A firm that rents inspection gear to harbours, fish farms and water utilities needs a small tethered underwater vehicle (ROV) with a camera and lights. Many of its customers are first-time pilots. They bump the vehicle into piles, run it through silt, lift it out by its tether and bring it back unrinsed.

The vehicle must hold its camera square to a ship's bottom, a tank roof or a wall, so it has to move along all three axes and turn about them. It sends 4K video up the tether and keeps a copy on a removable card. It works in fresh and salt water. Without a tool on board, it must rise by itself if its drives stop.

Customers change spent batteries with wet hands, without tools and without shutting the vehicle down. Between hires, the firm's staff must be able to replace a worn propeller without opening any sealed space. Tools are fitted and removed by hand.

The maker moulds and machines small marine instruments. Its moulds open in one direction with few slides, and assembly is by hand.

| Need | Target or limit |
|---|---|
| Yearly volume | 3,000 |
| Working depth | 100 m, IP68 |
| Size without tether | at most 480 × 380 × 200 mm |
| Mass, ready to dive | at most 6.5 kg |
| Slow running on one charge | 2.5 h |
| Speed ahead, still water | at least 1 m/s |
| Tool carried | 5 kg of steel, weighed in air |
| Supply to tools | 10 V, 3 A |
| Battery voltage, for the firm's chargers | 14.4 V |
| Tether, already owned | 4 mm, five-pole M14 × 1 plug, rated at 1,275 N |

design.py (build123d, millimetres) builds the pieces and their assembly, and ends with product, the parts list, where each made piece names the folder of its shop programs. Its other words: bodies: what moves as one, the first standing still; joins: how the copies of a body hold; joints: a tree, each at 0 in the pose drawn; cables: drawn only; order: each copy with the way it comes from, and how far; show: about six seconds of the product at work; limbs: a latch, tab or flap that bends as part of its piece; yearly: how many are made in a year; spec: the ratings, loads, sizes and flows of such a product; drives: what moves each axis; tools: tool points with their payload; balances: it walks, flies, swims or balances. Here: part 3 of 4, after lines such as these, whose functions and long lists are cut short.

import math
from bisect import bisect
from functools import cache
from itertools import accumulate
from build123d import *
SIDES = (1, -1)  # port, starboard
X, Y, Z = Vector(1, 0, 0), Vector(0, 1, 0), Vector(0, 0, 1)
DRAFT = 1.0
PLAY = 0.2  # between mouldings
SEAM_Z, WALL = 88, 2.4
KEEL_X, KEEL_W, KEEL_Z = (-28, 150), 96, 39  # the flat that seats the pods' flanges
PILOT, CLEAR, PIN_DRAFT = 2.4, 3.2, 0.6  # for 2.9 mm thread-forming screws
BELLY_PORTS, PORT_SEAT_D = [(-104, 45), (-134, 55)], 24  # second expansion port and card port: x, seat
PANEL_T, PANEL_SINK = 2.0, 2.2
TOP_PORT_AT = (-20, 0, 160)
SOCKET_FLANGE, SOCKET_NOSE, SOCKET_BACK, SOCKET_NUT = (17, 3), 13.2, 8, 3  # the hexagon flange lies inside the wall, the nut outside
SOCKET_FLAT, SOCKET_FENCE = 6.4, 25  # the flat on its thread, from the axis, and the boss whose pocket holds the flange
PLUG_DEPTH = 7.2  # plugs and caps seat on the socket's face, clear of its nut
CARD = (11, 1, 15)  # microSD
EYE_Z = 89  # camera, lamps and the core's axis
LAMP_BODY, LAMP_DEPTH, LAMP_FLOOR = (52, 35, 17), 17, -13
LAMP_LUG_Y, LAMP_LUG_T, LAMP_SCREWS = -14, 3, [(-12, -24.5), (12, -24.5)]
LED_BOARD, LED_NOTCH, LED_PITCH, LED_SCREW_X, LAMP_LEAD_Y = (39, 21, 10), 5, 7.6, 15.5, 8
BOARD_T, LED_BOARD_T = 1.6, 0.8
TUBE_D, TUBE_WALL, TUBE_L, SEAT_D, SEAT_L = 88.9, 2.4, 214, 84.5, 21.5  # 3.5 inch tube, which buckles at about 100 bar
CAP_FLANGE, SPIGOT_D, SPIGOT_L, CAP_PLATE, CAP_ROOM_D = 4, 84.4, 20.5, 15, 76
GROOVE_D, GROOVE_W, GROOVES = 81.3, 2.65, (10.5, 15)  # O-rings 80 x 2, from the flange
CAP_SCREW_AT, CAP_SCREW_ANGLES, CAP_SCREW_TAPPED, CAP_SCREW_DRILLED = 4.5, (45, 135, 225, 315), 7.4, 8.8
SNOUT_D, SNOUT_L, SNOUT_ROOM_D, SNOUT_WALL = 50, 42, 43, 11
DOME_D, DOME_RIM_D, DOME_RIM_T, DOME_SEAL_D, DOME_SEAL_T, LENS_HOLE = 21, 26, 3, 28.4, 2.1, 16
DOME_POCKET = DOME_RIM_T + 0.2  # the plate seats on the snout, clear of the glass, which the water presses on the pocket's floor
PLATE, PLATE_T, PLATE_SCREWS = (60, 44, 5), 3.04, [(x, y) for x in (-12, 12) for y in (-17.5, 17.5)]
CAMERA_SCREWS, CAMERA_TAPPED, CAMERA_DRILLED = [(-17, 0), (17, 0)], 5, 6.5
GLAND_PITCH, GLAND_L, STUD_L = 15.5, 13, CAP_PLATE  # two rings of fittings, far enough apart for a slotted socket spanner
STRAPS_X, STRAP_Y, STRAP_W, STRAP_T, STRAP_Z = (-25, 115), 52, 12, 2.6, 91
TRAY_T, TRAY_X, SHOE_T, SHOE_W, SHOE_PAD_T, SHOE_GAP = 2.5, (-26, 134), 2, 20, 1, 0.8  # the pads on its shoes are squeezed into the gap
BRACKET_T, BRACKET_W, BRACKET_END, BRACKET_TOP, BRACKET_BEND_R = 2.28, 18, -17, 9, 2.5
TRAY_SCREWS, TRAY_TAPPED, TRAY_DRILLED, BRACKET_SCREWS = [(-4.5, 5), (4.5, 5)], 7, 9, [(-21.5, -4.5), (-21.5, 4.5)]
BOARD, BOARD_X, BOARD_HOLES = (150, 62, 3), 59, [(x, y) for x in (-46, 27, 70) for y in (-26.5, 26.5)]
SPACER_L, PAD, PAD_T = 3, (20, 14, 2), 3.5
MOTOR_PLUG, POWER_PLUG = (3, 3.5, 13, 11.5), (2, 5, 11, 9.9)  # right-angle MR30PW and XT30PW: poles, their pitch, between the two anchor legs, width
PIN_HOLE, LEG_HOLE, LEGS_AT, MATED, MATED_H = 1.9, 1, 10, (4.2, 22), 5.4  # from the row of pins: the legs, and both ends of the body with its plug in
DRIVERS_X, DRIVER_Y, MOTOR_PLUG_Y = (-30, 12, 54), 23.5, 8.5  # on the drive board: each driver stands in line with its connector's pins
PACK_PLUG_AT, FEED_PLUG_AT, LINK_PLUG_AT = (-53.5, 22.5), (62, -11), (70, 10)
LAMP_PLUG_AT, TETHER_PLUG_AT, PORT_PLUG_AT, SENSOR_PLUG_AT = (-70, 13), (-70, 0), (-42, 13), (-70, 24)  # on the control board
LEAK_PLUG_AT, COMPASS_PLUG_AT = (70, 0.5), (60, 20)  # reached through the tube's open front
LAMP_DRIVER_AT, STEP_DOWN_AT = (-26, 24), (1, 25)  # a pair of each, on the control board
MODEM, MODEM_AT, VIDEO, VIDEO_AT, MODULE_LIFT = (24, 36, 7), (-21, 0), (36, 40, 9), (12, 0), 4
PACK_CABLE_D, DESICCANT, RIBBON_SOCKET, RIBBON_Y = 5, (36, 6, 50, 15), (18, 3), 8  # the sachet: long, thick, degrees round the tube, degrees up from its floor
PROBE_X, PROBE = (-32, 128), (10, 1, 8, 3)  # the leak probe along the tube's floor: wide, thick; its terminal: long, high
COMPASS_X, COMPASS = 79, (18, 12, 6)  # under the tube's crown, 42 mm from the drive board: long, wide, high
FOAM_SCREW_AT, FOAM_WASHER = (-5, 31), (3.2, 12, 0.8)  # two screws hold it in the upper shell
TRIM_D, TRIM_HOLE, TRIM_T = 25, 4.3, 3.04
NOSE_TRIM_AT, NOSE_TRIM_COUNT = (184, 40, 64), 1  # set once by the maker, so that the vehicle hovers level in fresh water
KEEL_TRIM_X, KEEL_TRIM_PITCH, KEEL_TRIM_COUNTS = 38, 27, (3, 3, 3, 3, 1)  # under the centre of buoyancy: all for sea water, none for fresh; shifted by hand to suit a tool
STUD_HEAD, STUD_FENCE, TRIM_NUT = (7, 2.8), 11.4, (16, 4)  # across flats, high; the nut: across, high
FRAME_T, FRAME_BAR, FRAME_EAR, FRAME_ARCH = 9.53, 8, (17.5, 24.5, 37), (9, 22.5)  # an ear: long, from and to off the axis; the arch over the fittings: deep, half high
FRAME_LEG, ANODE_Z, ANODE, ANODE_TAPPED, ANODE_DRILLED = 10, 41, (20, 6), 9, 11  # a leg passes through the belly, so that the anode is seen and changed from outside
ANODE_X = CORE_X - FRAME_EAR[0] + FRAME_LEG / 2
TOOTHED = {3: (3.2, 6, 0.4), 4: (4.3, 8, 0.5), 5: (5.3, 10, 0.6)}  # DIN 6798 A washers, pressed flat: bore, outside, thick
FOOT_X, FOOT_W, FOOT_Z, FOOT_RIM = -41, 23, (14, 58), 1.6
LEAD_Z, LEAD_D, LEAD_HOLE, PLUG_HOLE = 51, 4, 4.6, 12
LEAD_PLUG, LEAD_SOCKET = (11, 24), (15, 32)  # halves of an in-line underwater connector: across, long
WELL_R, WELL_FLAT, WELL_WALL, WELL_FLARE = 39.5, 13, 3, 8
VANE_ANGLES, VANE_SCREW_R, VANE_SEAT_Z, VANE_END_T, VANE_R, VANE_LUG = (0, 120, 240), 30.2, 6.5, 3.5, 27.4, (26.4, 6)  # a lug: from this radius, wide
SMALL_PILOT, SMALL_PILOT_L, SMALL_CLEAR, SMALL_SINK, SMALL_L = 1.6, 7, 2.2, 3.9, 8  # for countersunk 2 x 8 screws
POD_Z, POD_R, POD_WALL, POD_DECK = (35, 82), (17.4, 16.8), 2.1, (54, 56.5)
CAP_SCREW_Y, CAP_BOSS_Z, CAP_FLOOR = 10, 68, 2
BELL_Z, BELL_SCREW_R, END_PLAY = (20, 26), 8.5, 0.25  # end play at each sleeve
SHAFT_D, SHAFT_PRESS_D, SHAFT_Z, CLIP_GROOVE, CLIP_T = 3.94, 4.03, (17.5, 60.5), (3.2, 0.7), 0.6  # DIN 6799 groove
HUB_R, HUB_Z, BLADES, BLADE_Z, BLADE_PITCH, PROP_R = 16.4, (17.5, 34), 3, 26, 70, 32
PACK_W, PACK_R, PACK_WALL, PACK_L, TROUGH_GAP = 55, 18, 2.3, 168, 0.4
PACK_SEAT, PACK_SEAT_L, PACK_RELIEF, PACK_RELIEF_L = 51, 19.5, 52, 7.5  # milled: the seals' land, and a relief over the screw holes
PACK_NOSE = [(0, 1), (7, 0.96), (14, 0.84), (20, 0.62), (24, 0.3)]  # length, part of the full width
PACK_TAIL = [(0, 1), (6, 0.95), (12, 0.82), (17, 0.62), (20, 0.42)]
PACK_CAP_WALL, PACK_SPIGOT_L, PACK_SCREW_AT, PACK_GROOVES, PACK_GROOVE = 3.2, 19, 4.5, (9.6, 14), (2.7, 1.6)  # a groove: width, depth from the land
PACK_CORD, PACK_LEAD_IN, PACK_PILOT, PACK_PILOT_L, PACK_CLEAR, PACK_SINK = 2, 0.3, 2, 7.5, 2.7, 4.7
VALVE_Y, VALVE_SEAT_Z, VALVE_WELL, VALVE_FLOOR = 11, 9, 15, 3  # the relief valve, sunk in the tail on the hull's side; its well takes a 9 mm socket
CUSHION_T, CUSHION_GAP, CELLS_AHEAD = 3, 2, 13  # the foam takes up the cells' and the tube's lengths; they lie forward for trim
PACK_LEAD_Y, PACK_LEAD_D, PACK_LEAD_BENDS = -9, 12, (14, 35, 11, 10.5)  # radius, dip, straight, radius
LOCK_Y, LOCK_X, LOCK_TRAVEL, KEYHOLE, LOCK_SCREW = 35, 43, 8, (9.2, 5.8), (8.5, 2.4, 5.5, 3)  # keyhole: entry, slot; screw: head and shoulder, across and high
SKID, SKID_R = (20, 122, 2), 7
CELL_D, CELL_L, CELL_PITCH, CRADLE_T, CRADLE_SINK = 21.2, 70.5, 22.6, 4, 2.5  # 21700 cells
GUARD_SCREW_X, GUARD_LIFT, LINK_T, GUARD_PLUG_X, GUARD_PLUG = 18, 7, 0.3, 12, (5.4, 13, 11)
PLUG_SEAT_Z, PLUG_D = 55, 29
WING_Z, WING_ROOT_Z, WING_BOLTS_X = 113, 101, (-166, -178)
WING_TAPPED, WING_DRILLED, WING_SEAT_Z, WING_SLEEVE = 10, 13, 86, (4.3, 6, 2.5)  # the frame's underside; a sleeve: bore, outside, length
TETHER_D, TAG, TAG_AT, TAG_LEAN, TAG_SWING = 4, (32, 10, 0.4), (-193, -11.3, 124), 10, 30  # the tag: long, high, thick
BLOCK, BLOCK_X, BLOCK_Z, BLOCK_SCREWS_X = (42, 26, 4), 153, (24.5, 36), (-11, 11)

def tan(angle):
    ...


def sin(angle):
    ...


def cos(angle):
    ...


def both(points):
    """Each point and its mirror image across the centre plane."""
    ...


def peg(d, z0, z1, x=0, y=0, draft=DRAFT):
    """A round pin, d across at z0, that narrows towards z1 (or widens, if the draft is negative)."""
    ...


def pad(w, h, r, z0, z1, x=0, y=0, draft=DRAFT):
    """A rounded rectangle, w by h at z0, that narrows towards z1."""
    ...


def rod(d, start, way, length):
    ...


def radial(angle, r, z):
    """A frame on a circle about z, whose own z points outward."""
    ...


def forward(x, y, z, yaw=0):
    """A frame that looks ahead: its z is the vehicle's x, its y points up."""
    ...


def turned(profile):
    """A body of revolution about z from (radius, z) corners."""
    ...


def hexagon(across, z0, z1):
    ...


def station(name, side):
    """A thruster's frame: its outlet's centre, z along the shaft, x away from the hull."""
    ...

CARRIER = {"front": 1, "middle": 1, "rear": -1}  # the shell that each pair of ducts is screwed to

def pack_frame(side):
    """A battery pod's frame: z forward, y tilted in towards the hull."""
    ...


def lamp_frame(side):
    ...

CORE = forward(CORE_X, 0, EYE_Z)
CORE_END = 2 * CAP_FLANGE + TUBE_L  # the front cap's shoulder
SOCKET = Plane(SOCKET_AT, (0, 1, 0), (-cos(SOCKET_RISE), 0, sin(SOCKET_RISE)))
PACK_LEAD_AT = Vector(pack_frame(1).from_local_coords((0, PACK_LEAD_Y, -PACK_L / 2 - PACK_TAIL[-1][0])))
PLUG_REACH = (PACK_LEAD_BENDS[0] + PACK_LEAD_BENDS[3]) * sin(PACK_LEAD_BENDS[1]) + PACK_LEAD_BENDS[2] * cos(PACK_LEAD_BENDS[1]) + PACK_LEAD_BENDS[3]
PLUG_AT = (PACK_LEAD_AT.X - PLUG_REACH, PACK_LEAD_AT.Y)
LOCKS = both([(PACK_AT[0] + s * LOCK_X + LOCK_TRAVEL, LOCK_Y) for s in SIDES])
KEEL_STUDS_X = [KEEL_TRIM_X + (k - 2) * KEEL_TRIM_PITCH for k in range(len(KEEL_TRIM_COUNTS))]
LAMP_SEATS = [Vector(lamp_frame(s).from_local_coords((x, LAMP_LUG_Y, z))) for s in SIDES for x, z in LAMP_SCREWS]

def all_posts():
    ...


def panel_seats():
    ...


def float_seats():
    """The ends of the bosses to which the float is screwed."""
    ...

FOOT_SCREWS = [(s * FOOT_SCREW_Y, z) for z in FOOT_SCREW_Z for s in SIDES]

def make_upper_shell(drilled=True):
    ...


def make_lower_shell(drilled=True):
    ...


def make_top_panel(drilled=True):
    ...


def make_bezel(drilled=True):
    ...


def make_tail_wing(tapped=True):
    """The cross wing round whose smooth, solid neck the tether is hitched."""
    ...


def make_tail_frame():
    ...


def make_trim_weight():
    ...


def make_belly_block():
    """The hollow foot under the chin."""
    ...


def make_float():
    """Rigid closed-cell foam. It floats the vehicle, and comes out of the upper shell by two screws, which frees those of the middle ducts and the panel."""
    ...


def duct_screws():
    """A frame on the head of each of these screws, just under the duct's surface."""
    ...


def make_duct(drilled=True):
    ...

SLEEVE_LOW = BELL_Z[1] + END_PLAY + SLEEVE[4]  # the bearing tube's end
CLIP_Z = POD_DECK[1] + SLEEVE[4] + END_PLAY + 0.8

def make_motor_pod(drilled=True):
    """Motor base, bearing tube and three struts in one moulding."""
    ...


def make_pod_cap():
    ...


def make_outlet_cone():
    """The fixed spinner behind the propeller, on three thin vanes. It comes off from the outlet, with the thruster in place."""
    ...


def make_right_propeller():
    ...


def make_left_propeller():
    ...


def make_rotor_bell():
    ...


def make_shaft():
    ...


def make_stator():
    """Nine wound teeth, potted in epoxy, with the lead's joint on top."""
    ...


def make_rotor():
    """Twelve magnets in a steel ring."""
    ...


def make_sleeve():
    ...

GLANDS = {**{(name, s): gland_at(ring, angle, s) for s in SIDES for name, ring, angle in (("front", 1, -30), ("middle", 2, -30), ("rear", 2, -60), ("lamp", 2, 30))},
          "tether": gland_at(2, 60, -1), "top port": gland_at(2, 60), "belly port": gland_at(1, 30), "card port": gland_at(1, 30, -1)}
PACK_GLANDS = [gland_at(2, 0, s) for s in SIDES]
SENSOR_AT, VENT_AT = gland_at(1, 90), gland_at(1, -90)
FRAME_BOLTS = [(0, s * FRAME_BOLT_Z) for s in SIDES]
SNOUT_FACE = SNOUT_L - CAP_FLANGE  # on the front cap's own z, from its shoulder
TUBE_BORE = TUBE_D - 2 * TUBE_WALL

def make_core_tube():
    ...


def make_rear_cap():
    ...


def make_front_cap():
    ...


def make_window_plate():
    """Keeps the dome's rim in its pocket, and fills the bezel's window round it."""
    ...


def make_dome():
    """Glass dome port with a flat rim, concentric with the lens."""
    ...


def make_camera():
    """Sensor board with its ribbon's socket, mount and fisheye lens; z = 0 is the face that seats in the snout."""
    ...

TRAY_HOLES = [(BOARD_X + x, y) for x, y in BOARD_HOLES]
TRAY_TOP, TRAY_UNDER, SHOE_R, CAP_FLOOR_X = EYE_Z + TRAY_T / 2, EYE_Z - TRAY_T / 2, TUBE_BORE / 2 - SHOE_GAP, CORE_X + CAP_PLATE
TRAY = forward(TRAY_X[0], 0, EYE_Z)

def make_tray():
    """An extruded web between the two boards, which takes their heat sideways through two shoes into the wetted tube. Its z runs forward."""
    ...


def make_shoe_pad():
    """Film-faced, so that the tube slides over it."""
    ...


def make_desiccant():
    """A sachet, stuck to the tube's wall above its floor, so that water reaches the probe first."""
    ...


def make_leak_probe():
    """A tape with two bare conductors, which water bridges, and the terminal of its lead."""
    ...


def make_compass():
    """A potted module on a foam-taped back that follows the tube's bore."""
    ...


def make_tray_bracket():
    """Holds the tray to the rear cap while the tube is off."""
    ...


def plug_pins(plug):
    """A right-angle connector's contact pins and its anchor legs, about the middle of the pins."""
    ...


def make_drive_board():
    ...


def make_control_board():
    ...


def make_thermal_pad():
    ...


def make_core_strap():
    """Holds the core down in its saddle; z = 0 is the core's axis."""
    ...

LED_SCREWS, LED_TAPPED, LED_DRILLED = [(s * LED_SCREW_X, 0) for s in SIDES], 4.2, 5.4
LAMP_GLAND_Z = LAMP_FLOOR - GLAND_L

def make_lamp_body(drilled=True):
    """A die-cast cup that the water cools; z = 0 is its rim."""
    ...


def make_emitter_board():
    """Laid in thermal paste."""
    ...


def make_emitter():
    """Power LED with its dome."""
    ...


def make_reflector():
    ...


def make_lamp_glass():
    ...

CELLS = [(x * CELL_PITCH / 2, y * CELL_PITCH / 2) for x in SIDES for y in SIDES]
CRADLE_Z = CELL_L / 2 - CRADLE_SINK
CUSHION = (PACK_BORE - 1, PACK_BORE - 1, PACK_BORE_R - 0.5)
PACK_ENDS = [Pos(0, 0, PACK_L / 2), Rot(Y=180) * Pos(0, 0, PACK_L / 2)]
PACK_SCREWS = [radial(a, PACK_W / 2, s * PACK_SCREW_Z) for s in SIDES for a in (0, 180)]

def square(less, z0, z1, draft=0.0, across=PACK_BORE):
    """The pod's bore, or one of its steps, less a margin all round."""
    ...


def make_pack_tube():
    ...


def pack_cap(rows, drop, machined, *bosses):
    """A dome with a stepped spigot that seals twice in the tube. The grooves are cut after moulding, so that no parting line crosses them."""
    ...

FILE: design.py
def make_pack_nose(machined=True):
    return pack_cap(PACK_NOSE, 0, machined)


def valve_well(depth):
    """The well in which the relief valve sits (depth 0), or its outside, which joins the dome's wall."""
    wide = VALVE_WELL + 2 * depth
    return pad(wide, wide + 4 * depth, wide / 2 - 0.1, VALVE_SEAT_Z - depth, 30, 0, VALVE_Y + 2 * depth, -DRAFT)


def make_pack_tail(machined=True):
    long = PACK_TAIL[-1][0]
    with BuildPart() as cap:
        add(pack_cap(PACK_TAIL, PACK_LEAD_Y, machined, valve_well(VALVE_FLOOR)))
        add([peg(10.2, long - PACK_CAP_WALL - 1, long + 1, 0, PACK_LEAD_Y, 0), valve_well(0), peg(8.2, 0, VALVE_SEAT_Z, 0, VALVE_Y, 0)], mode=Mode.SUBTRACT)
    return cap.part


def cell_cradle(end, posts):
    """Holds one end of the four cells, and reaches on to the cap."""
    z0, z1 = CRADLE_Z, CRADLE_Z + CRADLE_T
    with BuildPart() as cradle:
        add(square(0.15, z0, end, 0.7))
        add(square(2.8, z1, end, -0.7), mode=Mode.SUBTRACT)
        add([peg(CELL_D + 0.2, z0, z0 + CRADLE_SINK, x, y, 0) for x, y in CELLS], mode=Mode.SUBTRACT)
        add([peg(7, z1, z0), *(pad(CELL_PITCH + 10, 9, 2, z0, z1, 0, s * CELL_PITCH / 2, -DRAFT) for s in SIDES)], mode=Mode.SUBTRACT)
        for x in posts:
            add(peg(5, z1 + GUARD_LIFT, z1, x, 0, -DRAFT))
            add(peg(1.8, z1 + GUARD_LIFT, z1 - 1, x, 0, PIN_DRAFT), mode=Mode.SUBTRACT)
    return cradle.part


def make_front_cradle():
    return cell_cradle(PACK_L / 2 - PACK_SPIGOT_L - CUSHION_GAP - CELLS_AHEAD, ())


def make_rear_cradle():
    """It carries the guard on two posts."""
    return cell_cradle(PACK_L / 2 - PACK_SPIGOT_L + CELLS_AHEAD, (GUARD_SCREW_X, -GUARD_SCREW_X))


def make_cell_cushion():
    with BuildPart() as cushion:
        with BuildSketch():
            RectangleRounded(*CUSHION)
        extrude(amount=CUSHION_T)
    return cushion.part


def make_skid():
    with BuildPart() as skid:
        with BuildSketch():
            RectangleRounded(*SKID[:2], SKID_R)
        extrude(amount=SKID[2])
    return skid.part


def make_cell():
    return peg(CELL_D, -CELL_L / 2, CELL_L / 2, draft=0)


def make_cell_link():
    return pad(CELL_PITCH + 7, 7, 1, 0, LINK_T, draft=0)


def make_cell_tab():
    return pad(9, 7, 1, 0, LINK_T, draft=0)


def make_pack_guard():
    """Protection board of a pack, with its switches and fuse."""
    with BuildPart() as guard:
        add([pad(42, 26, 4, 0, BOARD_T, draft=0), pad(17, 9, 0.5, BOARD_T, BOARD_T + 2.4, 0, 7, 0)])
        add([peg(2.4, 0, BOARD_T, s * GUARD_SCREW_X, 0, 0) for s in SIDES], mode=Mode.SUBTRACT)
    return guard.part


BOOT_END = 51
PLUG_TOP = PLUG_SEAT_Z + WALL - SOCKET_NOSE + PLUG_DEPTH - PACK_LEAD_AT.Z

def make_pack_lead():
    """Moulded lead from the pod's tail (the origin) to a five-pole plug with its fluted lock ring."""
    r1, dip, straight, r2 = PACK_LEAD_BENDS
    top = PLUG_TOP
    with BuildPart() as lead:
        with BuildLine() as way:
            first = JernArc((0, 0), (-1, 0), r1, dip)
            run = PolarLine(first @ 1, straight, 180 + dip)
            last = JernArc(run @ 1, run % 1, r2, -90 - dip)
        with BuildSketch(Plane.YZ) as section:
            Circle(PACK_LEAD_D / 2)
        sweep(section.sketch, Rot(X=90) * way.wire())
        z, r = (last @ 1).Y, PLUG_D / 2
        add(turned([(0, z), (PACK_LEAD_D / 2, z), (8, z + 6), (r - 3, top - 20), (r, top - 17), (r, top - 2), (r - 2, top), (7, top), (7, top - PLUG_DEPTH), (0, top - PLUG_DEPTH)]).translate((-PLUG_REACH, 0, 0)))
        add([peg(7, top - 21, top, (r + 2) * cos(a) - PLUG_REACH, (r + 2) * sin(a), 0) for a in range(0, 360, 45)], mode=Mode.SUBTRACT)
        add([rod(17, (0, 0, 0), (-1, 0, 0), 2.5), rod(10, (0, 0, 0), (1, 0, 0), 9)])
    return lead.part


# ---------------------------------------------------------------- bought fittings

def socket_body():
    """A potted back, a hexagon flange that bears inside the wall at z = 0, and an M14 x 1 nose with a flat."""
    across, thick = SOCKET_FLANGE
    with BuildPart() as body:
        add([peg(9, -SOCKET_BACK, 0, draft=0), hexagon(across, -thick, 0), peg(14, 0, SOCKET_NOSE, draft=0)])
        with Locations((SOCKET_FLAT, 0, 0)):
            Box(2, 14, SOCKET_NOSE, align=(Align.MIN, Align.CENTER, Align.MIN), mode=Mode.SUBTRACT)
    return body.part


def make_socket():
    """Five poles, and the keyway that clocks the plug to them."""
    with BuildPart() as socket:
        add(socket_body())
        with Locations((0, 0, SOCKET_NOSE)):
            with PolarLocations(3.5, 5, 36):
                Hole(0.8, 5)
            with Locations((4.4, 0)):
                Box(1.6, 1.2, 10, mode=Mode.SUBTRACT)
    return socket.part


def make_card_reader():
    """A press on the card throws it out."""
    with BuildPart() as reader:
        add(socket_body())
        add(pad(CARD[0] + 0.2, CARD[1] + 0.2, 0.2, SOCKET_NOSE - CARD[2], SOCKET_NOSE, draft=0), mode=Mode.SUBTRACT)
    return reader.part


def make_lock_screw():
    """Slotted shoulder screw; z = 0 is the shoulder's end."""
    head, high, shoulder, long = LOCK_SCREW
    with BuildPart() as stud:
        add(turned([(0, -6), (2, -6), (2, 0), (shoulder / 2, 0), (shoulder / 2, long), (head / 2, long), (head / 2, long + high - 0.6), (head / 2 - 0.6, long + high), (0, long + high)]))
        with Locations((0, 0, long + high)):
            Box(head, 1, high, mode=Mode.SUBTRACT)
    return stud.part


def make_trim_nut():
    across, high = TRIM_NUT
    with BuildPart() as nut:
        with BuildSketch():
            Circle(across / 2)
            with PolarLocations(across / 2, 24):
                Circle(0.5, mode=Mode.SUBTRACT)
            Circle(4 / 2, mode=Mode.SUBTRACT)
        extrude(amount=high)
    return nut.part


def ring_nut(thread):
    with BuildPart() as nut:
        add(turned([(thread / 2, 0), (thread / 2 + 2.3, 0), (thread / 2 + 2.3, 3), (thread / 2, 3)]))
        with Locations((0, 0, 3)):
            with PolarLocations(thread / 2 + 1.5, 2):
                Box(4, 2, 2.4, mode=Mode.SUBTRACT)
    return nut.part


def make_port_cap():
    return turned([(7, 0), (7.8, 0), (7.8, 6.3), (8.7, 6.6), (8.7, 8.2), (7.5, 8.4), (7.5, 9.4), (0, 9.4), (0, PLUG_DEPTH), (7, PLUG_DEPTH)])


def make_tether_plug():
    return turned([(7, 0), (8.5, 0), (8.5, 4), (7.6, 4.5), (7.6, 7.5), (8.5, 8), (8.5, 16), (7.3, 17), (7.3, 22), (0, 22), (0, PLUG_DEPTH), (7, PLUG_DEPTH)])


def make_tether_boot():
    return turned([(0, 22), (7.3, 22), (7.3, 35), (6, 38), (4.8, BOOT_END), (0, BOOT_END)])


def make_ferrule():
    """Double sleeve that closes the tether's loop."""
    with BuildPart() as ferrule:
        with BuildSketch():
            SlotOverall(11.4, 7)
            SlotOverall(8.6, 4.2, mode=Mode.SUBTRACT)
        extrude(amount=8, both=True)
    return ferrule.part


def make_tether_tag():
    """A flag label, wrapped round the tether, whose axis is z."""
    long, high, thick = TAG
    with BuildPart() as tag:
        with BuildSketch():
            Circle(TETHER_D / 2 + thick)
            Rectangle(long, thick, align=(Align.MAX, Align.CENTER))
            Circle(TETHER_D / 2 + 0.1, mode=Mode.SUBTRACT)
        extrude(amount=high / 2, both=True)
    return tag.part


def penetrator(thread, hole, long=STUD_L):
    """A feedthrough with an O-ring under its head and a compression seal on its lead; without a hole, a plug, valve or sensor of the same size."""
    with BuildPart() as gland:
        add([peg(thread + 3, 0, 2.5, draft=0), hexagon(thread + 1, 2.5, 8), peg(thread, 0, -long, draft=0)])
        if hole:
            Hole(hole / 2)
    return gland.part


def make_lead_plug():
    """The slim half of an in-line connector, moulded on its lead; z = 0 is the mating face."""
    (d, long), nose = LEAD_PLUG, LEAD_SOCKET[0] - 7
    return turned([(0, -8), (nose / 2, -8), (nose / 2, 0), (d / 2, 0), (d / 2, long - 9), (LEAD_D / 2 + 1, long), (0, long)])


def make_lead_socket():
    """The other half, with the lock sleeve."""
    (d, long), nose, body = LEAD_SOCKET, LEAD_SOCKET[0] - 7, LEAD_PLUG[0]
    return turned([(0, -long), (LEAD_D / 2 + 1, -long), (body / 2, 7 - long), (body / 2, -14), (d / 2, -13), (d / 2, 0), (nose / 2, 0), (nose / 2, -8), (0, -8)])


def screw(d, long, head_d, head_h, kind):
    """A screw whose bearing face is z = 0: "dome" and "cap" heads stand on it, a "flat" head lies under it."""
    r, h = head_d / 2, head_h
    heads = {"dome": [(d / 2, 0), (r, 0), (r, 0.35 * h), (0.85 * r, 0.7 * h), (0.55 * r, h), (0, h)],
             "cap": [(d / 2, 0), (r, 0), (r, h - 0.3), (r - 0.3, h), (0, h)], "flat": [(d / 2, d / 2 - r), (r, 0), (0, 0)]}
    top = h * (kind != "flat")
    with BuildPart() as part:
        add(turned([(0, -long), (0.38 * d, -long), (d / 2, 0.12 * d - long), *heads[kind]]))
        add(hexagon(0.62 * d, top - 0.35 * d, top), mode=Mode.SUBTRACT)
    return part.part


def washer(inside, outside, thick):
    return turned([(inside / 2, 0), (outside / 2, 0), (outside / 2, thick), (inside / 2, thick)])


def toothed_washer(d):
    inside, outside, thick = TOOTHED[d]
    with BuildPart() as ring:
        add(washer(inside, outside, thick))
        with PolarLocations(outside / 2, 12):
            Box((outside - inside) / 2, thick / 2, 2 * thick, mode=Mode.SUBTRACT)
    return ring.part


def make_clip():
    with BuildPart() as clip:
        with BuildSketch():
            Circle(3.5)
            Circle(CLIP_GROOVE[0] / 2, mode=Mode.SUBTRACT)
            Polygon((0, 1.3), (0, -1.3), (4, -2.2), (4, 2.2), align=None, mode=Mode.SUBTRACT)
        extrude(amount=CLIP_T)
    return clip.part


def o_ring(bore, cord):
    return Solid.make_torus((bore + cord) / 2, cord / 2)


def make_pack_seal():
    """An O-ring as it lies in a pod cap's groove."""
    side = PACK_SEAT - 2 * PACK_GROOVE[1] + PACK_CORD
    with BuildPart() as seal:
        with BuildSketch() as way:
            RectangleRounded(side, side, PACK_R - (PACK_W - side) / 2)
        path = way.sketch.wire()
        with BuildSketch(Plane(path @ 0, z_dir=path % 0)) as cord:
            Circle(PACK_CORD / 2)
        sweep(cord.sketch, path)
    return seal.part


def plug_size(kind):
    poles, rows, pitch = PLUG_KINDS[kind]
    return rows * PLUG_LONG, poles / rows * pitch + PLUG_ENDS, PLUG_H


def plug_body(kind):
    """A keyed board socket with its plug in it; the lead leaves towards -x."""
    long, wide, high = plug_size(kind)
    return pad(long, wide, 0.5, 0, high, draft=0).fuse(pad(long / 3, wide / 3, 0.2, high, high + 0.6, draft=0))


def right_angle_plug(plug):
    """An MR30PW or XT30PW with its plug in it, about its row of pins; the lead leaves towards -x. The soldered legs take the plugging force."""
    (pins, legs), (near, far), (*_, span, wide) = plug_pins(plug), MATED, plug
    with BuildPart() as connector:
        add([pad(far - near, wide, 0.5, 0, MATED_H, -(near + far) / 2, draft=0), pad(2, span + LEG_HOLE, 0.3, 0, MATED_H / 2, -LEGS_AT, draft=0)])
        add([pad(near + PIN_HOLE, PIN_HOLE, 0.3, MATED_H / 2 - 1, MATED_H / 2 + 1, -near / 2, y, 0) for _, y in pins])
        add([peg(hole - PLAY, -BOARD_T - 0.8, MATED_H / 2, x, y, 0) for spots, hole in ((pins, PIN_HOLE), (legs, LEG_HOLE)) for x, y in spots])
    return connector.part


def module(size, ribbon=False):
    """A circuit module on its board-to-board sockets, which may have a ribbon's socket at its front edge."""
    long, wide, high = size
    with BuildPart() as unit:
        add([pad(long, wide, 2, MODULE_LIFT, MODULE_LIFT + 1.6, draft=0), pad(long - 10, wide - 10, 1, MODULE_LIFT, MODULE_LIFT + high, draft=0)])
        add([pad(2.5, 16, 0.2, 0, MODULE_LIFT, s * (long / 2 - 2.5), draft=0) for s in SIDES])
        if ribbon:
            add(pad(4, RIBBON_SOCKET[0], 0.3, MODULE_LIFT, MODULE_LIFT + 1.6 + RIBBON_SOCKET[1], long / 2 - 2, draft=0))
    return unit.part


# ---------------------------------------------------------------- where the copies stand

def within(frames, places):
    """Each place in each frame."""
    return [(f.location if isinstance(f, Plane) else f) * (p.location if isinstance(p, Plane) else p) for f in frames for p in places]


def placed(piece, places):
    return [place * piece for place in places]


def up(points):
    return [Pos(*p) for p in points]


def down(points):
    return [Pos(*p) * Rot(X=180) for p in points]


HERE = [Location()]
STATIONS = [(name, side) for name in CARRIER for side in SIDES]
THRUSTERS = within([station(*s) for s in STATIONS], HERE)
PACKS = within([pack_frame(s) for s in SIDES], HERE)
STACKS = within(PACKS, up([(0, 0, CELLS_AHEAD)]))  # the cells with their cradles
NOSE_TRIMS = up(both([NOSE_TRIM_AT]))
KEEL_TRIMS = down((x, 0, KEEL_Z) for x in KEEL_STUDS_X)
DISCS = [*((at, NOSE_TRIM_COUNT) for at in NOSE_TRIMS), *zip(KEEL_TRIMS, KEEL_TRIM_COUNTS)]
LAMPS = within([lamp_frame(s) for s in SIDES], HERE)
SNOUT = CORE.location * Pos(0, 0, CORE_END)
SNOUT_INSIDE = SNOUT_FACE - SNOUT_WALL
CRADLES = [Location(), Rot(Y=180) * Rot(Z=90)]
GUARD_Z = CRADLE_Z + CRADLE_T + GUARD_LIFT
DRIVE_Z, CONTROL_Z = TRAY_UNDER - SPACER_L, TRAY_TOP + SPACER_L
HOT_SPOTS = both([*((BOARD_X + x, DRIVER_Y, TRAY_UNDER - PAD_T) for x in DRIVERS_X), *((BOARD_X + x, y, TRAY_TOP) for x, y in (LAMP_DRIVER_AT, STEP_DOWN_AT))])
DRIVE_BOARD, CONTROL_BOARD = Pos(BOARD_X, 0, DRIVE_Z) * Rot(X=180), Pos(BOARD_X, 0, CONTROL_Z)
SOCKETS = [*down(both([(*PLUG_AT, PLUG_SEAT_Z)])), *down((x, 0, z) for x, z in BELLY_PORTS), Pos(*TOP_PORT_AT), SOCKET.location]
SOCKET_SEATS = [s * Pos(0, 0, -wall) for s, wall in zip(SOCKETS, [*[WALL] * 5, PANEL_T])]
PLUG_MOUTHS = within(SOCKET_SEATS, up([(0, 0, SOCKET_NOSE - PLUG_DEPTH)]))
CARD_PORT = 3
ANODE_SEAT = Pos(ANODE_X, 0, ANODE_Z) * Rot(X=180)
FRAME_SEATS = within([CORE], down((x, y, -FRAME_EAR[0]) for x, y in FRAME_BOLTS))
CAP_SEATS = within([CORE], [radial(a, TUBE_D / 2, CAP_FLANGE + z) for z in (CAP_SCREW_AT, TUBE_L - CAP_SCREW_AT) for a in CAP_SCREW_ANGLES])
# Leads that lie within reach of each other share a plug only if they share its pin-out. Poles, rows, pitch
PLUG_KINDS = {"Signal connector": (6, 2, 2), "Port connector": (8, 2, 2), "Card connector": (4, 2, 2),
              "Sensor connector": (4, 1, 1.5), "Tether connector": (3, 1, 1.5), "Leak connector": (2, 1, 1.5)}
PLUG_LONG, PLUG_ENDS, PLUG_H = 3.5, 3, 5  # for each row; its width beyond the poles' pitches; high
MOTOR_PLUGS = [(x, -s * MOTOR_PLUG_Y) for x in DRIVERS_X for s in SIDES]  # in the order of the thrusters
on_board = lambda spots: up((x, y, BOARD_T) for x, y in spots)
flipped = lambda spot: (spot[0], -spot[1])
SIGNAL_PLUGS = {("lamp", 1): ("Signal connector", LAMP_PLUG_AT), ("lamp", -1): ("Signal connector", flipped(LAMP_PLUG_AT)), "tether": ("Tether connector", TETHER_PLUG_AT),
                "top port": ("Port connector", (PORT_PLUG_AT[0], 0)), "belly port": ("Port connector", PORT_PLUG_AT), "card port": ("Card connector", flipped(PORT_PLUG_AT)),
                "leak": ("Leak connector", LEAK_PLUG_AT), "sensor": ("Sensor connector", SENSOR_PLUG_AT), "compass": ("Sensor connector", COMPASS_PLUG_AT),
                "link": ("Signal connector", LINK_PLUG_AT)}  # on the control board: kind, place
plugs_of = lambda kind: within([CONTROL_BOARD], on_board(at for name, at in SIGNAL_PLUGS.values() if name == kind))
FEEDS = [board * Pos(*at, BOARD_T) * Rot(Z=180) for board, at in ((DRIVE_BOARD, flipped(FEED_PLUG_AT)), (CONTROL_BOARD, FEED_PLUG_AT))]
FERRULE_AT, TAG_PLACE = (-203, 9, 140), Pos(*TAG_AT) * Rot(X=TAG_LEAN) * Rot(Z=TAG_SWING)
# The in-line connectors on the port side: mating face, heading and rise of the plug. They hang on their leads in the bays under and ahead of the float
JOINTS = {"front": ((103, 59, 69), 26, 18), "middle": ((-35, 90, 78), 27, -3), "rear": ((-86, 34, 57), 30, -7), "top": ((125, 49, 116), -29, 18)}
JOINED = [*STATIONS, ("top", 1), ("top", -1)]  # the top port's lead is joined to port, the tether's to starboard


def joint_frame(name, side):
    (x, y, z), heading, rise = JOINTS[name]
    return Plane((x, side * y, z), z_dir=(cos(heading) * cos(rise), side * sin(heading) * cos(rise), sin(rise)))


if __name__ == "__main__":
    long_screw, screw_95 = screw(2.9, 13, 5.5, 2.4, "dome"), screw(2.9, 9.5, 5.5, 2.4, "dome")
    small_screw = lambda long: screw(2.2, long, 4.2, 1.8, "dome")
    m3_button = lambda long: screw(3, long, 5.7, 1.65, "dome")
    assembly = Compound(children=[
        *placed(make_lower_shell(), HERE),  # Lower shell
        *placed(make_upper_shell(), HERE),  # Upper shell
        *placed(make_top_panel(), HERE),  # Top panel
        *placed(make_bezel(), HERE),  # Bezel
        *placed(make_tail_wing(), HERE),  # Tail wing
        *placed(make_tail_frame(), HERE),  # Tail frame
        *placed(toothed_washer(5), FRAME_SEATS),  # Frame washer
        *placed(screw(5, 25, 8.5, 5, "cap"), within(FRAME_SEATS, up([(0, 0, TOOTHED[5][2])]))),  # Frame bolt
        *placed(toothed_washer(4), [ANODE_SEAT]),  # Anode washer
        *placed(washer(4.3, *ANODE), [ANODE_SEAT * Pos(0, 0, TOOTHED[4][2])]),  # Anode
        *placed(screw(4, 14, 7, 4, "cap"), [ANODE_SEAT * Pos(0, 0, TOOTHED[4][2] + ANODE[1])]),  # Anode screw
        *placed(make_belly_block(), up([(BLOCK_X, 0, BLOCK_Z[1])])),  # Belly block
        *placed(make_float(), HERE),  # Float
        *placed(washer(*FOAM_WASHER), down(float_seats())),  # Float washer
        *placed(long_screw, down((x, y, z - FOAM_WASHER[2]) for x, y, z in float_seats())),  # Float screw
        *placed(long_screw, down((x, y, z - WALL) for x, y, z in all_posts())),  # Post screw
        *placed(screw_95, down((x, y, z - WALL) for x, y, z in panel_seats())),  # Panel screw
        *placed(screw_95, up((BLOCK_X + x, 0, BLOCK_Z[1] + WALL) for x in BLOCK_SCREWS_X)),  # Block screw
        *placed(washer(*WING_SLEEVE), down((x, 0, WING_SEAT_Z) for x in WING_BOLTS_X)),  # Wing sleeve
        *placed(washer(4.3, 9, 0.8), down((x, 0, WING_SEAT_Z - WING_SLEEVE[2]) for x in WING_BOLTS_X)),  # Wing washer
        *placed(screw(4, 25, 7, 4, "cap"), down((x, 0, WING_SEAT_Z - WING_SLEEVE[2] - 0.8) for x in WING_BOLTS_X)),  # Wing bolt
        *placed(make_duct(), THRUSTERS),  # Duct
        *placed(make_motor_pod(), THRUSTERS),  # Motor pod
        *placed(make_pod_cap(), THRUSTERS),  # Pod cap
        *placed(make_outlet_cone(), THRUSTERS),  # Outlet cone
        *placed(make_right_propeller(), within(THRUSTERS[0::2], [Rot(Z=180)])),  # Right propeller
        *placed(make_left_propeller(), within(THRUSTERS[1::2], [Rot(Z=180)])),  # Left propeller
        *placed(make_stator(), THRUSTERS),  # Stator
        *placed(make_rotor(), THRUSTERS),  # Rotor
        *placed(make_rotor_bell(), THRUSTERS),  # Rotor bell
        *placed(make_shaft(), THRUSTERS),  # Shaft
        *placed(make_sleeve(), within(THRUSTERS, [Pos(0, 0, POD_DECK[1]), *down([(0, 0, SLEEVE_LOW)])])),  # Sleeve bearing
        *placed(washer(4.3, 9, 0.8), within(THRUSTERS, up([(0, 0, CLIP_Z - 0.8)]))),  # Thrust washer
        *placed(make_clip(), within(THRUSTERS, up([(0, 0, CLIP_Z), (0, 0, BELL_Z[0] - CLIP_T)]))),  # Shaft clip
        *placed(screw(2.5, 8, 4.7, 1.4, "dome"), within(THRUSTERS, down((s * BELL_SCREW_R, 0, HUB_Z[0]) for s in SIDES))),  # Propeller screw
        *placed(small_screw(9.5), within(THRUSTERS, up((0, s * CAP_SCREW_Y, CAP_BOSS_Z + CAP_FLOOR) for s in SIDES))),  # Pod cap screw
        *placed(screw(2, SMALL_L, SMALL_SINK, 0, "flat"), within(THRUSTERS, duct_screws())),  # Duct screw
        *placed(small_screw(9.5), within(THRUSTERS, down((VANE_SCREW_R * cos(a), VANE_SCREW_R * sin(a), VANE_SEAT_Z - VANE_END_T) for a in VANE_ANGLES))),  # Cone screw
        *placed(screw_95, within(THRUSTERS, [Pos(FOOT_X - WELL_WALL, y, z) * Rot(Y=-90) for y, z in FOOT_SCREWS])),  # Foot screw
        *placed(make_core_tube(), within([CORE], up([(0, 0, CAP_FLANGE)]))),  # Core tube
        *placed(make_rear_cap(), within([CORE], HERE)),  # Rear cap
        *placed(make_front_cap(), [SNOUT]),  # Front cap
        *placed(o_ring(GROOVE_D, 2), within([CORE], up((0, 0, z + s * (g + GROOVE_W / 2)) for z, s in ((CAP_FLANGE, 1), (CORE_END - CAP_FLANGE, -1)) for g in GROOVES))),  # Core seal
        *placed(toothed_washer(3), CAP_SEATS),  # Cap washer
        *placed(m3_button(8), within(CAP_SEATS, up([(0, 0, TOOTHED[3][2])]))),  # Cap screw
        *placed(penetrator(8, LEAD_D), within([CORE], down(GLANDS.values()))),  # Core feedthrough
        *placed(penetrator(10, PACK_CABLE_D), within([CORE], down(PACK_GLANDS))),  # Pack feedthrough
        *placed(penetrator(8, 0), within([CORE], down([SENSOR_AT]))),  # Depth sensor
        *placed(penetrator(8, 0), within([CORE], down([VENT_AT]))),  # Test plug
        *placed(make_dome(), [SNOUT * Pos(0, 0, SNOUT_FACE - DOME_POCKET)]),  # Dome port
        *placed(o_ring(DOME_RIM_D, 1.5), [SNOUT * Pos(0, 0, SNOUT_FACE - DOME_SEAL_T / 2)]),  # Dome seal
        *placed(make_window_plate(), [SNOUT * Pos(0, 0, SNOUT_FACE)]),  # Window plate
        *placed(screw(3, 8, 6.7, 0, "flat"), within([SNOUT], up((x, y, SNOUT_FACE + PLATE_T - 0.05) for x, y in PLATE_SCREWS))),  # Plate screw
        *placed(make_camera(), [SNOUT * Pos(0, 0, SNOUT_INSIDE)]),  # Camera
        *placed(screw(2, 6, 4, 1.6, "dome"), within([SNOUT], down((x, y, SNOUT_INSIDE - 3) for x, y in CAMERA_SCREWS))),  # Camera screw
        *placed(make_tray(), within([TRAY], HERE)),  # Tray
        *placed(make_shoe_pad(), within([TRAY], [Rot(Z=0), Rot(Z=180)])),  # Shoe pad
        *placed(make_tray_bracket(), HERE),  # Tray bracket
        *placed(m3_button(8), [*within([CORE], up((x, y, CAP_PLATE + BRACKET_T) for x, y in TRAY_SCREWS)), *down((x, y, TRAY_UNDER - BRACKET_T) for x, y in BRACKET_SCREWS)]),  # Tray screw
        *placed(make_desiccant(), [forward(TRAY_X[1] - DESICCANT[0], 0, EYE_Z).location]),  # Desiccant
        *placed(make_leak_probe(), [forward(PROBE_X[0], 0, EYE_Z).location]),  # Leak probe
        *placed(make_compass(), [forward(COMPASS_X, 0, EYE_Z).location]),  # Compass
        *placed(make_drive_board(), [DRIVE_BOARD]),  # Drive board
        *placed(make_control_board(), [CONTROL_BOARD]),  # Control board
        *placed(make_thermal_pad(), up(HOT_SPOTS)),  # Thermal pad
        *placed(washer(3.2, 5.5, SPACER_L), up((x, y, z) for z in (DRIVE_Z, TRAY_TOP) for x, y in TRAY_HOLES)),  # Spacer
        *placed(m3_button(16), down((x, y, DRIVE_Z - BOARD_T) for x, y in TRAY_HOLES)),  # Board screw
        *placed(hexagon(5.5, 0, 2.4) - peg(3, 0, 2.4, draft=0), up([*((x, y, CONTROL_Z + BOARD_T) for x, y in TRAY_HOLES), *((x, y, TRAY_TOP) for x, y in BRACKET_SCREWS)])),  # Tray nut
        *placed(right_angle_plug(MOTOR_PLUG), within([DRIVE_BOARD], on_board(MOTOR_PLUGS))),  # Motor connector
        *placed(right_angle_plug(POWER_PLUG), [*within([DRIVE_BOARD], on_board([flipped(PACK_PLUG_AT), PACK_PLUG_AT])), *FEEDS]),  # Power connector
        *placed(plug_body("Signal connector"), [*within([DRIVE_BOARD], on_board([flipped(LINK_PLUG_AT)])), *plugs_of("Signal connector")]),  # Signal connector
        *placed(plug_body("Port connector"), plugs_of("Port connector")),  # Port connector
        *placed(plug_body("Card connector"), plugs_of("Card connector")),  # Card connector
        *placed(plug_body("Sensor connector"), plugs_of("Sensor connector")),  # Sensor connector
        *placed(plug_body("Tether connector"), plugs_of("Tether connector")),  # Tether connector
        *placed(plug_body("Leak connector"), plugs_of("Leak connector")),  # Leak connector
        *placed(module(MODEM), within([CONTROL_BOARD], on_board([MODEM_AT]))),  # Tether modem
        *placed(module(VIDEO, ribbon=True), within([CONTROL_BOARD], on_board([VIDEO_AT]))),  # Video processor
        *placed(make_core_strap(), up((x, 0, EYE_Z) for x in STRAPS_X)),  # Core strap
        *placed(make_lamp_body(), LAMPS),  # Lamp body
        *placed(penetrator(8, LEAD_D, GLAND_L), within(LAMPS, down([(0, LAMP_LEAD_Y, LAMP_GLAND_Z)]))),  # Feedthrough
        *placed(make_emitter_board(), within(LAMPS, up([(0, 0, LAMP_FLOOR)]))),  # Emitter board
        *placed(make_emitter(), within(LAMPS, up((s * LED_PITCH / 2, 0, LAMP_FLOOR + LED_BOARD_T) for s in SIDES))),  # Emitter
        *placed(screw(2, 4, 4, 1.6, "dome"), within(LAMPS, up((x, y, LAMP_FLOOR + LED_BOARD_T) for x, y in LED_SCREWS))),  # Emitter board screw
        *placed(make_reflector(), LAMPS),  # Reflector
        *placed(make_lamp_glass(), LAMPS),  # Lamp glass
        *placed(screw_95, up((p.X, p.Y, p.Z + LAMP_LUG_T) for p in LAMP_SEATS)),  # Lamp screw
        *placed(make_pack_tube(), [PACKS[0], PACKS[1] * Rot(Y=180)]),  # Pack tube
        *placed(make_pack_nose(), within(PACKS, PACK_ENDS[:1])),  # Pack nose
        *placed(make_pack_tail(), within(PACKS, PACK_ENDS[1:])),  # Pack tail
        *placed(make_pack_seal(), within(within(PACKS, PACK_ENDS), up((0, 0, -at - PACK_GROOVE[0] / 2) for at in PACK_GROOVES))),  # Pack seal
        *placed(screw(2.5, SMALL_L, PACK_SINK, 0, "flat"), within(PACKS, PACK_SCREWS)),  # Pack screw
        *placed(penetrator(8, 0, VALVE_FLOOR + 4), within(PACKS, [PACK_ENDS[1] * Pos(0, VALVE_Y, VALVE_SEAT_Z)])),  # Relief valve
        *placed(ring_nut(8), within(within(PACKS, PACK_ENDS[1:]), down([(0, VALVE_Y, VALVE_SEAT_Z - VALVE_FLOOR)]))),  # Valve nut
        *placed(make_skid(), within(PACKS, [Pos(0, -PACK_W / 2, 0) * Rot(X=90)])),  # Skid
        *placed(make_front_cradle(), within(STACKS, CRADLES[:1])),  # Front cradle
        *placed(make_rear_cradle(), within(STACKS, CRADLES[1:])),  # Rear cradle
        *placed(make_cell_cushion(), within(PACKS, up([(0, 0, PACK_L / 2 - PACK_SPIGOT_L - (CUSHION_GAP + CUSHION_T) / 2)]))),  # Cell cushion
        *placed(make_cell(), within(STACKS, up(CELLS))),  # Cell
        *placed(make_cell_link(), within(STACKS, [c * Pos(0, s * CELL_PITCH / 2, CELL_L / 2) for c, s in zip([CRADLES[0], *CRADLES], (-1, 1, 1))])),  # Cell link
        *placed(make_cell_tab(), within(within(STACKS, CRADLES[1:]), up((s * CELL_PITCH / 2, -CELL_PITCH / 2, CELL_L / 2) for s in SIDES))),  # Cell tab
        *placed(make_pack_guard(), within(STACKS, [CRADLES[1] * Pos(0, 0, GUARD_Z)])),  # Pack guard
        *placed(pad(*GUARD_PLUG[:2], 0.5, 0, GUARD_PLUG[2], draft=0), within(STACKS, [CRADLES[1] * Pos(GUARD_PLUG_X, 0, GUARD_Z + BOARD_T)])),  # Guard connector

        *placed(small_screw(6.5), within(within(STACKS, CRADLES[1:]), up((s * GUARD_SCREW_X, 0, GUARD_Z + BOARD_T) for s in SIDES))),  # Guard screw
        *placed(make_pack_lead(), up(both([tuple(PACK_LEAD_AT)]))),  # Pack lead
        *placed(ring_nut(10), [Pos(x + PACK_CAP_WALL, y, z) * Rot(Y=90) for x, y, z in both([tuple(PACK_LEAD_AT)])]),  # Lead nut
        *placed(washer(4, 5, -6), [*down((x, y, KEEL_Z) for x, y in LOCKS), *NOSE_TRIMS]),  # Insert
        *placed(make_trim_weight(), [at * Pos(0, 0, k * TRIM_T) for at, count in DISCS for k in range(count)]),  # Trim weight
        *placed(screw(4, 8, 7, 4, "cap"), within(NOSE_TRIMS, up([(0, 0, NOSE_TRIM_COUNT * TRIM_T)]))),  # Trim screw
        *placed(hexagon(STUD_HEAD[0], 0, STUD_HEAD[1]) + peg(4, 0, -16, draft=0), up((x, 0, KEEL_Z + WALL) for x in KEEL_STUDS_X)),  # Trim stud
        *placed(make_trim_nut(), [at * Pos(0, 0, count * TRIM_T) for at, count in zip(KEEL_TRIMS, KEEL_TRIM_COUNTS)]),  # Trim nut
        *placed(make_lock_screw(), down((x, y, KEEL_Z) for x, y in LOCKS)),  # Lock screw
        *placed(make_socket(), [seat for k, seat in enumerate(SOCKET_SEATS) if k != CARD_PORT]),  # Socket
        *placed(make_card_reader(), [SOCKET_SEATS[CARD_PORT]]),  # Card reader
        *placed(pad(*CARD[:2], 0.2, SOCKET_NOSE - CARD[2], SOCKET_NOSE, draft=0), [SOCKET_SEATS[CARD_PORT]]),  # Card
        *placed(hexagon(18, 0, SOCKET_NUT) - peg(14, 0, SOCKET_NUT, draft=0), SOCKETS),  # Socket nut
        *placed(make_port_cap(), PLUG_MOUTHS[2:5]),  # Port cap
        *placed(make_tether_plug(), PLUG_MOUTHS[5:]),  # Tether plug
        *placed(make_tether_boot(), PLUG_MOUTHS[5:]),  # Tether boot
        *placed(make_ferrule(), up([FERRULE_AT])),  # Tether ferrule
        *placed(make_tether_tag(), [TAG_PLACE]),  # Tether tag
        *placed(make_lead_plug(), [joint_frame(*key).location for key in JOINED]),  # Lead plug
        *placed(make_lead_socket(), [joint_frame(*key).location for key in JOINED]),  # Lead socket
    ])


# ---------------------------------------------------------------- cables

def cable(d, corners, finish="black rubber"):
    """A cable that runs straight between its corners and rounds each with a radius of three diameters and a little."""
    points = [Vector(c) for c in corners]
    ways = [(b - a).normalized() for a, b in zip(points, points[1:])]
    through = [(points[0], ways[0])]
    for corner, before, after in zip(points[1:], ways, ways[1:]):
        reach = 3.1 * d * tan(before.get_angle(after) / 2)
        if reach > 0.05:
            through += [(corner - before * reach, before), (corner + after * reach, after)]
    through.append((points[-1], ways[-1]))
    return {"d": d, "finish": finish, "through": [["hull", [round(v, 2) for v in p], [round(v, 3) for v in w]] for p, w in through]}


def spot(place, *point):
    return tuple((place * Pos(*point)).position)


def end(place, point, way):
    """A lead's end on a piece, and the way in which it leaves."""
    at = Vector(spot(place, *point))
    return at, Vector(spot(place, *(Vector(point) + way))) - at


def plug_end(board, kind, at, way=-1):
    return end(board, (at[0] + way * plug_size(kind)[0] / 2, at[1], BOARD_T + PLUG_H / 2), X * way)


def drive_plug_end(at):
    return end(DRIVE_BOARD, (at[0] - MATED[1], at[1], BOARD_T + MATED_H / 2), -X)


def lead_ends():
    """Both ends of each stretch of WAYS. A stretch that ends on the rear cap runs on through it, as the stretch "inside"."""
    joint = lambda name, side=1: joint_frame(name, side).location
    plug, socket = (lambda name, side=1: end(joint(name, side), (0, 0, LEAD_PLUG[1]), Z)), (lambda name: end(joint(name), (0, 0, -LEAD_SOCKET[1]), -Z))
    back = lambda k: end(SOCKET_SEATS[k], (0, 0, -SOCKET_BACK), -Z)
    outside, inside = (lambda at: end(CORE.location, (*at, -8), -Z)), (lambda at: end(CORE.location, (*at, CAP_PLATE), Z))
    signal = lambda key, way=-1: plug_end(CONTROL_BOARD, *SIGNAL_PLUGS[key], way)
    ends = {"tether socket": (back(5), plug("top", -1)), "top socket": (back(4), plug("top")), "top": (socket("top"), outside(GLANDS["top port"])),
            "lamp": (end(LAMPS[0], (0, LAMP_LEAD_Y, LAMP_FLOOR + LED_BOARD_T), -Z), outside(GLANDS["lamp", 1])), "lamp inside": (inside(GLANDS["lamp", 1]), signal(("lamp", 1))),
            "belly port": (back(2), outside(GLANDS["belly port"])), "card port": (back(CARD_PORT), outside(GLANDS["card port"])),
            **{f"{key} inside": (inside(GLANDS[key]), signal(key)) for key in ("tether", "top port", "belly port", "card port")}, "sensor inside": (inside(SENSOR_AT), signal("sensor")),
            "pack": (back(0), outside(PACK_GLANDS[0])), "pack inside": (inside(PACK_GLANDS[0]), drive_plug_end(flipped(PACK_PLUG_AT))),
            "leak": ((Vector(PROBE_X[1], 0, EYE_Z - TUBE_BORE / 2 + PROBE[3] - 1), X), signal("leak", 1)),
            "compass": ((Vector(COMPASS_X + COMPASS[0] / 2, 0, EYE_Z + TUBE_BORE / 2 - COMPASS[2] / 2), X), signal("compass"))}
    for name, place, at in zip(CARRIER, THRUSTERS[::2], MOTOR_PLUGS[::2]):
        ends.update({f"{name} motor": (end(place, (-9.7, 0, LEAD_Z), -X), plug(name)), name: (socket(name), outside(GLANDS[name, 1])),
                     f"{name} inside": (inside(GLANDS[name, 1]), drive_plug_end(at))})
    return ends


def stretch(name, side=1):
    """The corners of a stretch, or of its mirror image."""
    ((a, out), (b, back)), (first, *corners, last) = LEAD_ENDS[name], WAYS[name]
    return [(x, side * y, z) for x, y, z in (a, a + out * first, *corners, b + back * last, b)]


def through_cap(outside, inside):
    return [*outside[:-1], *inside[1:]]


def pack_wires(k):
    """Inside a pod: both poles and three balance taps to the guard. The lead's cores are folded, so that they plug in with the tail held clear."""
    pack, rear, last, half = STACKS[k], STACKS[k] * CRADLES[1], CELL_L / 2 + LINK_T, CELL_PITCH / 2
    plug, stud, fold = -GUARD_Z - BOARD_T - GUARD_PLUG[2], 9 - PACK_L / 2 - PACK_TAIL[-1][0] - CELLS_AHEAD, 14
    bends = [(GUARD_PLUG_X + 2, plug), (GUARD_PLUG_X + 2, stud + 19.5), (0, stud + 19.5), (0, -52), (-fold, -52), (-fold, stud + 25.5), (PACK_LEAD_Y, stud + 10.5), (PACK_LEAD_Y, stud)]
    return [*(cable(2.2, [spot(rear, s * half, -half, last), spot(rear, s * half, -half, GUARD_Z)], colour) for s, colour in zip(SIDES, ("red rubber", "black rubber"))),
            cable(1, [spot(rear, 0, half, last), spot(rear, 0, half, GUARD_Z)], "white rubber"),
            *(cable(1, [spot(pack, 0, s * y, z) for y, z in ((half, last), (half, last + 6), (1.2, last + 6), (1.2, -GUARD_Z))], "white rubber") for s in SIDES),
            *(cable(d, [spot(pack, x, y, z) for y, z in bends], f"{colour} rubber") for d, x, colour in ((2.2, -2.5, "red"), (1, 0, "white"), (2.2, 2.5, "black")))]


def board_link(d, a, b, reach, finish):
    """Round the tray's front end, from the drive board to the control board."""
    return cable(d, [a, Vector(a) + X * reach, Vector(b) + X * reach, b], finish)


def board_links():
    """The signal link, and the feed's two wires, which cross because the boards lie back to back."""
    pole = lambda s: [spot(feed, -MATED[1], s * POWER_PLUG[1] / 2, MATED_H / 2) for feed in FEEDS]
    signal = [plug_end(board, "Signal connector", at, 1)[0] for board, at in ((DRIVE_BOARD, flipped(LINK_PLUG_AT)), (CONTROL_BOARD, LINK_PLUG_AT))]
    return [board_link(2.5, *pole(1), 9, "black rubber"), board_link(2.5, *pole(-1), 12.5, "red rubber"), board_link(1, *signal, 10, "grey plastic")]


def camera_ribbon():
    """Folded over the boards, and long enough to be plugged into the camera with the front cap 100 mm out of the tube."""
    start = spot(CONTROL_BOARD, VIDEO_AT[0] + VIDEO[0] / 2, 0, BOARD_T + MODULE_LIFT + 1.6 + RIBBON_SOCKET[1] / 2)
    lens = spot(SNOUT, 0, RIBBON_Y, SNOUT_INSIDE - 20)
    return cable(1, [start, (96, 0, start[2]), *((x, 0, z) for x, z in RIBBON_FOLDS), (lens[0] - 8, 0, lens[2]), lens], "orange plastic")


# Each stretch: how far it runs straight from its first end, its corners, how far it runs straight to its last. The top's leads have loops for TOP_LIFT
WAYS = {"front motor": (40, (120, 52, 104), 30), "front": (6, (-26, 61, 63), (-76, 38, 76), 21), "front inside": (5, (-10, 10, 78), 2),
        "middle motor": (51, (5, 76, 61), 25), "middle": (5, 30), "middle inside": (51, 4),
        "rear motor": (38, (-88, 44, 95), 53), "rear": (12, (-118, 4, 92), 5), "rear inside": (67, 3),
        "lamp": (39, (117, 65, 88), (75, 62, 62), (-14, 64, 64), (-76, 44, 88), 27), "lamp inside": (5, 5), "pack": (14, 23), "pack inside": (6, 6),
        "top socket": (19, (6, -2, 141), (71, 0, 142), 28), "tether socket": (3, (-65, 1, 141), (-18, 4, 142), (67, 0, 147), (138, -14, 134), 21),
        "top": (11, (72, 28, 46), (-37, 65, 77), (-91, 23, 99), 7), "top port inside": (4, 4), "tether inside": (8, 8), "sensor inside": (4, (-25, 17, 103), 4),
        "belly port": (6, (-98, 15, 78), 5), "belly port inside": (3, (-13, 11, 104), 3), "card port": (7, (-129, -11, 81), 3), "card port inside": (3, (-13, -11, 104), 3),
        "leak": (2, (141, 0, 60), 9), "compass": (8, (106, 16, 122), 8)}
LEAD_ENDS = lead_ends()
RIBBON_FOLDS = [(104, 107), (150, 107), (150, 114), (92, 114), (92, 121), (140, 121), (158, 112)]
HITCH_X = (-188.7, -193)
TETHER = [(spot(PLUG_MOUTHS[5], 0, 0, BOOT_END), SOCKET.z_dir), ((-204, 14, 161), (-0.2, 1, -0.5)), ((-197, 28, 140), (0.2, 0, -1)), ((-199, 18, 124), (-0.3, -1, 0)),
          ((FERRULE_AT[0] + 2.1, FERRULE_AT[1], FERRULE_AT[2] - 8), (0, 0, 1)), ((FERRULE_AT[0] + 2.1, FERRULE_AT[1], FERRULE_AT[2] + 8), (0, 0, 1)),
          ((-201, -2, 159), (0, -1, 0)), ((HITCH_X[1], -13, 138), (0, 0, -1)), *(end(TAG_PLACE, (0, 0, s * TAG[1] / 2), -Z) for s in SIDES), ((HITCH_X[1], -9, 112), (0, 0.2, -1)), ((HITCH_X[1], 0, 104), (0, 1, 0)),
          ((HITCH_X[1], 9, 113), (0.1, 0, 1)), ((HITCH_X[0], 0, 122), (0.2, -1, 0)), ((HITCH_X[0], -9, 113), (0, 0, -1)), ((HITCH_X[0], 0, 104), (0, 1, 0)),
          ((HITCH_X[0], 10, 114), (0, 0, 1)), ((FERRULE_AT[0] - 2.1, FERRULE_AT[1], FERRULE_AT[2] - 8), (0, 0, 1)),
          ((FERRULE_AT[0] - 2.1, FERRULE_AT[1], FERRULE_AT[2] + 8), (0, 0, 1)), ((-207, 6, 166), (-0.2, 0, 1)), ((-233, 16, 290), (-0.22, 0.08, 1))]


def all_cables():
    paired = [*((LEAD_D, name) for name in (*CARRIER, "lamp")), (PACK_CABLE_D, "pack")]
    single = [(stretch("top"), "top port"), (stretch("top", -1), "tether"), (stretch("belly port"), "belly port"), (stretch("card port"), "card port")]
    return [*(cable(LEAD_D, stretch(f"{name} motor", s)) for name, s in STATIONS), *(cable(LEAD_D, stretch(name)) for name in ("top socket", "tether socket")),
            *(cable(d, through_cap(stretch(name, s), stretch(f"{name} inside", s))) for d, name in paired for s in SIDES),
            *(cable(LEAD_D, through_cap(way, stretch(f"{key} inside"))) for way, key in single), *(cable(2, stretch(name)) for name in ("sensor inside", "compass")), cable(1.5, stretch("leak")),
            *pack_wires(0), *pack_wires(1), *board_links(), camera_ribbon(),
            {"d": TETHER_D, "finish": "#d9f028 plastic", "through": [["hull", [round(v, 2) for v in p], [round(v, 3) for v in Vector(w).normalized()]] for p, w in TETHER]}]


# ---------------------------------------------------------------- order of assembly

def of(piece, k=0, each=1):
    """The copies of a piece that belong to the k-th of several like units."""
    return [f"{piece}-{k * each + i + 1}" for i in range(each)]


def signal_plugs():
    """The drive board's end of the link, then all that stand on the control board."""
    return [copy for kind in PLUG_KINDS for copy in of(kind, 0, len(plugs_of(kind)) + (kind == "Signal connector"))]


def put(copies, way=None, travel=30):
    return {"put": copies} if way is None else {"put": copies, "from": [round(v, 5) for v in way], "travel": travel}


def group(name, *steps):
    return {"group": name, "steps": list(steps)}


def propeller_of(k):
    return of(("Right propeller", "Left propeller")[k % 2], k // 2)


def thruster_steps(k):
    """The stator comes with its lead and plug, which lie in the pylon's channel and the duct's slot; neither passes a closed hole."""
    frame = station(*STATIONS[k])
    axis, sleeves, clips, screws = frame.z_dir, of("Sleeve bearing", k, 2), of("Shaft clip", k, 2), of("Duct screw", k, len(duct_screws()))
    side_screws = [put([name], (THRUSTERS[k] * f.location).z_axis.direction, 12) for name, f in zip(screws, duct_screws())]
    return group(f"thruster {k}", put(of("Motor pod", k)), put(sleeves[:1], axis), put(of("Stator", k), -axis), put(sleeves[1:], -axis),
                 group(f"rotor {k}", put(of("Shaft", k)), put(clips[1:], -frame.x_dir, 10), put(of("Rotor bell", k), axis, 45), put(of("Rotor", k), axis, 45)),
                 put([f"@rotor {k}"], -axis, 40), put(of("Thrust washer", k), axis),
                 path(clips[:1], frame.x_dir * -6, axis * 30),
                 put(of("Pod cap", k), axis), put(of("Pod cap screw", k, 2), axis, 50), put(of("Duct", k), -axis, 70), *side_screws,
                 put(propeller_of(k), -axis, 40), put(of("Propeller screw", k, 2), -axis), put(of("Outlet cone", k), -axis), put(of("Cone screw", k, 3), -axis))


def path(copies, *moves):
    return {"put": copies, "path": [[round(v, 4) for v in move] for move in moves]}
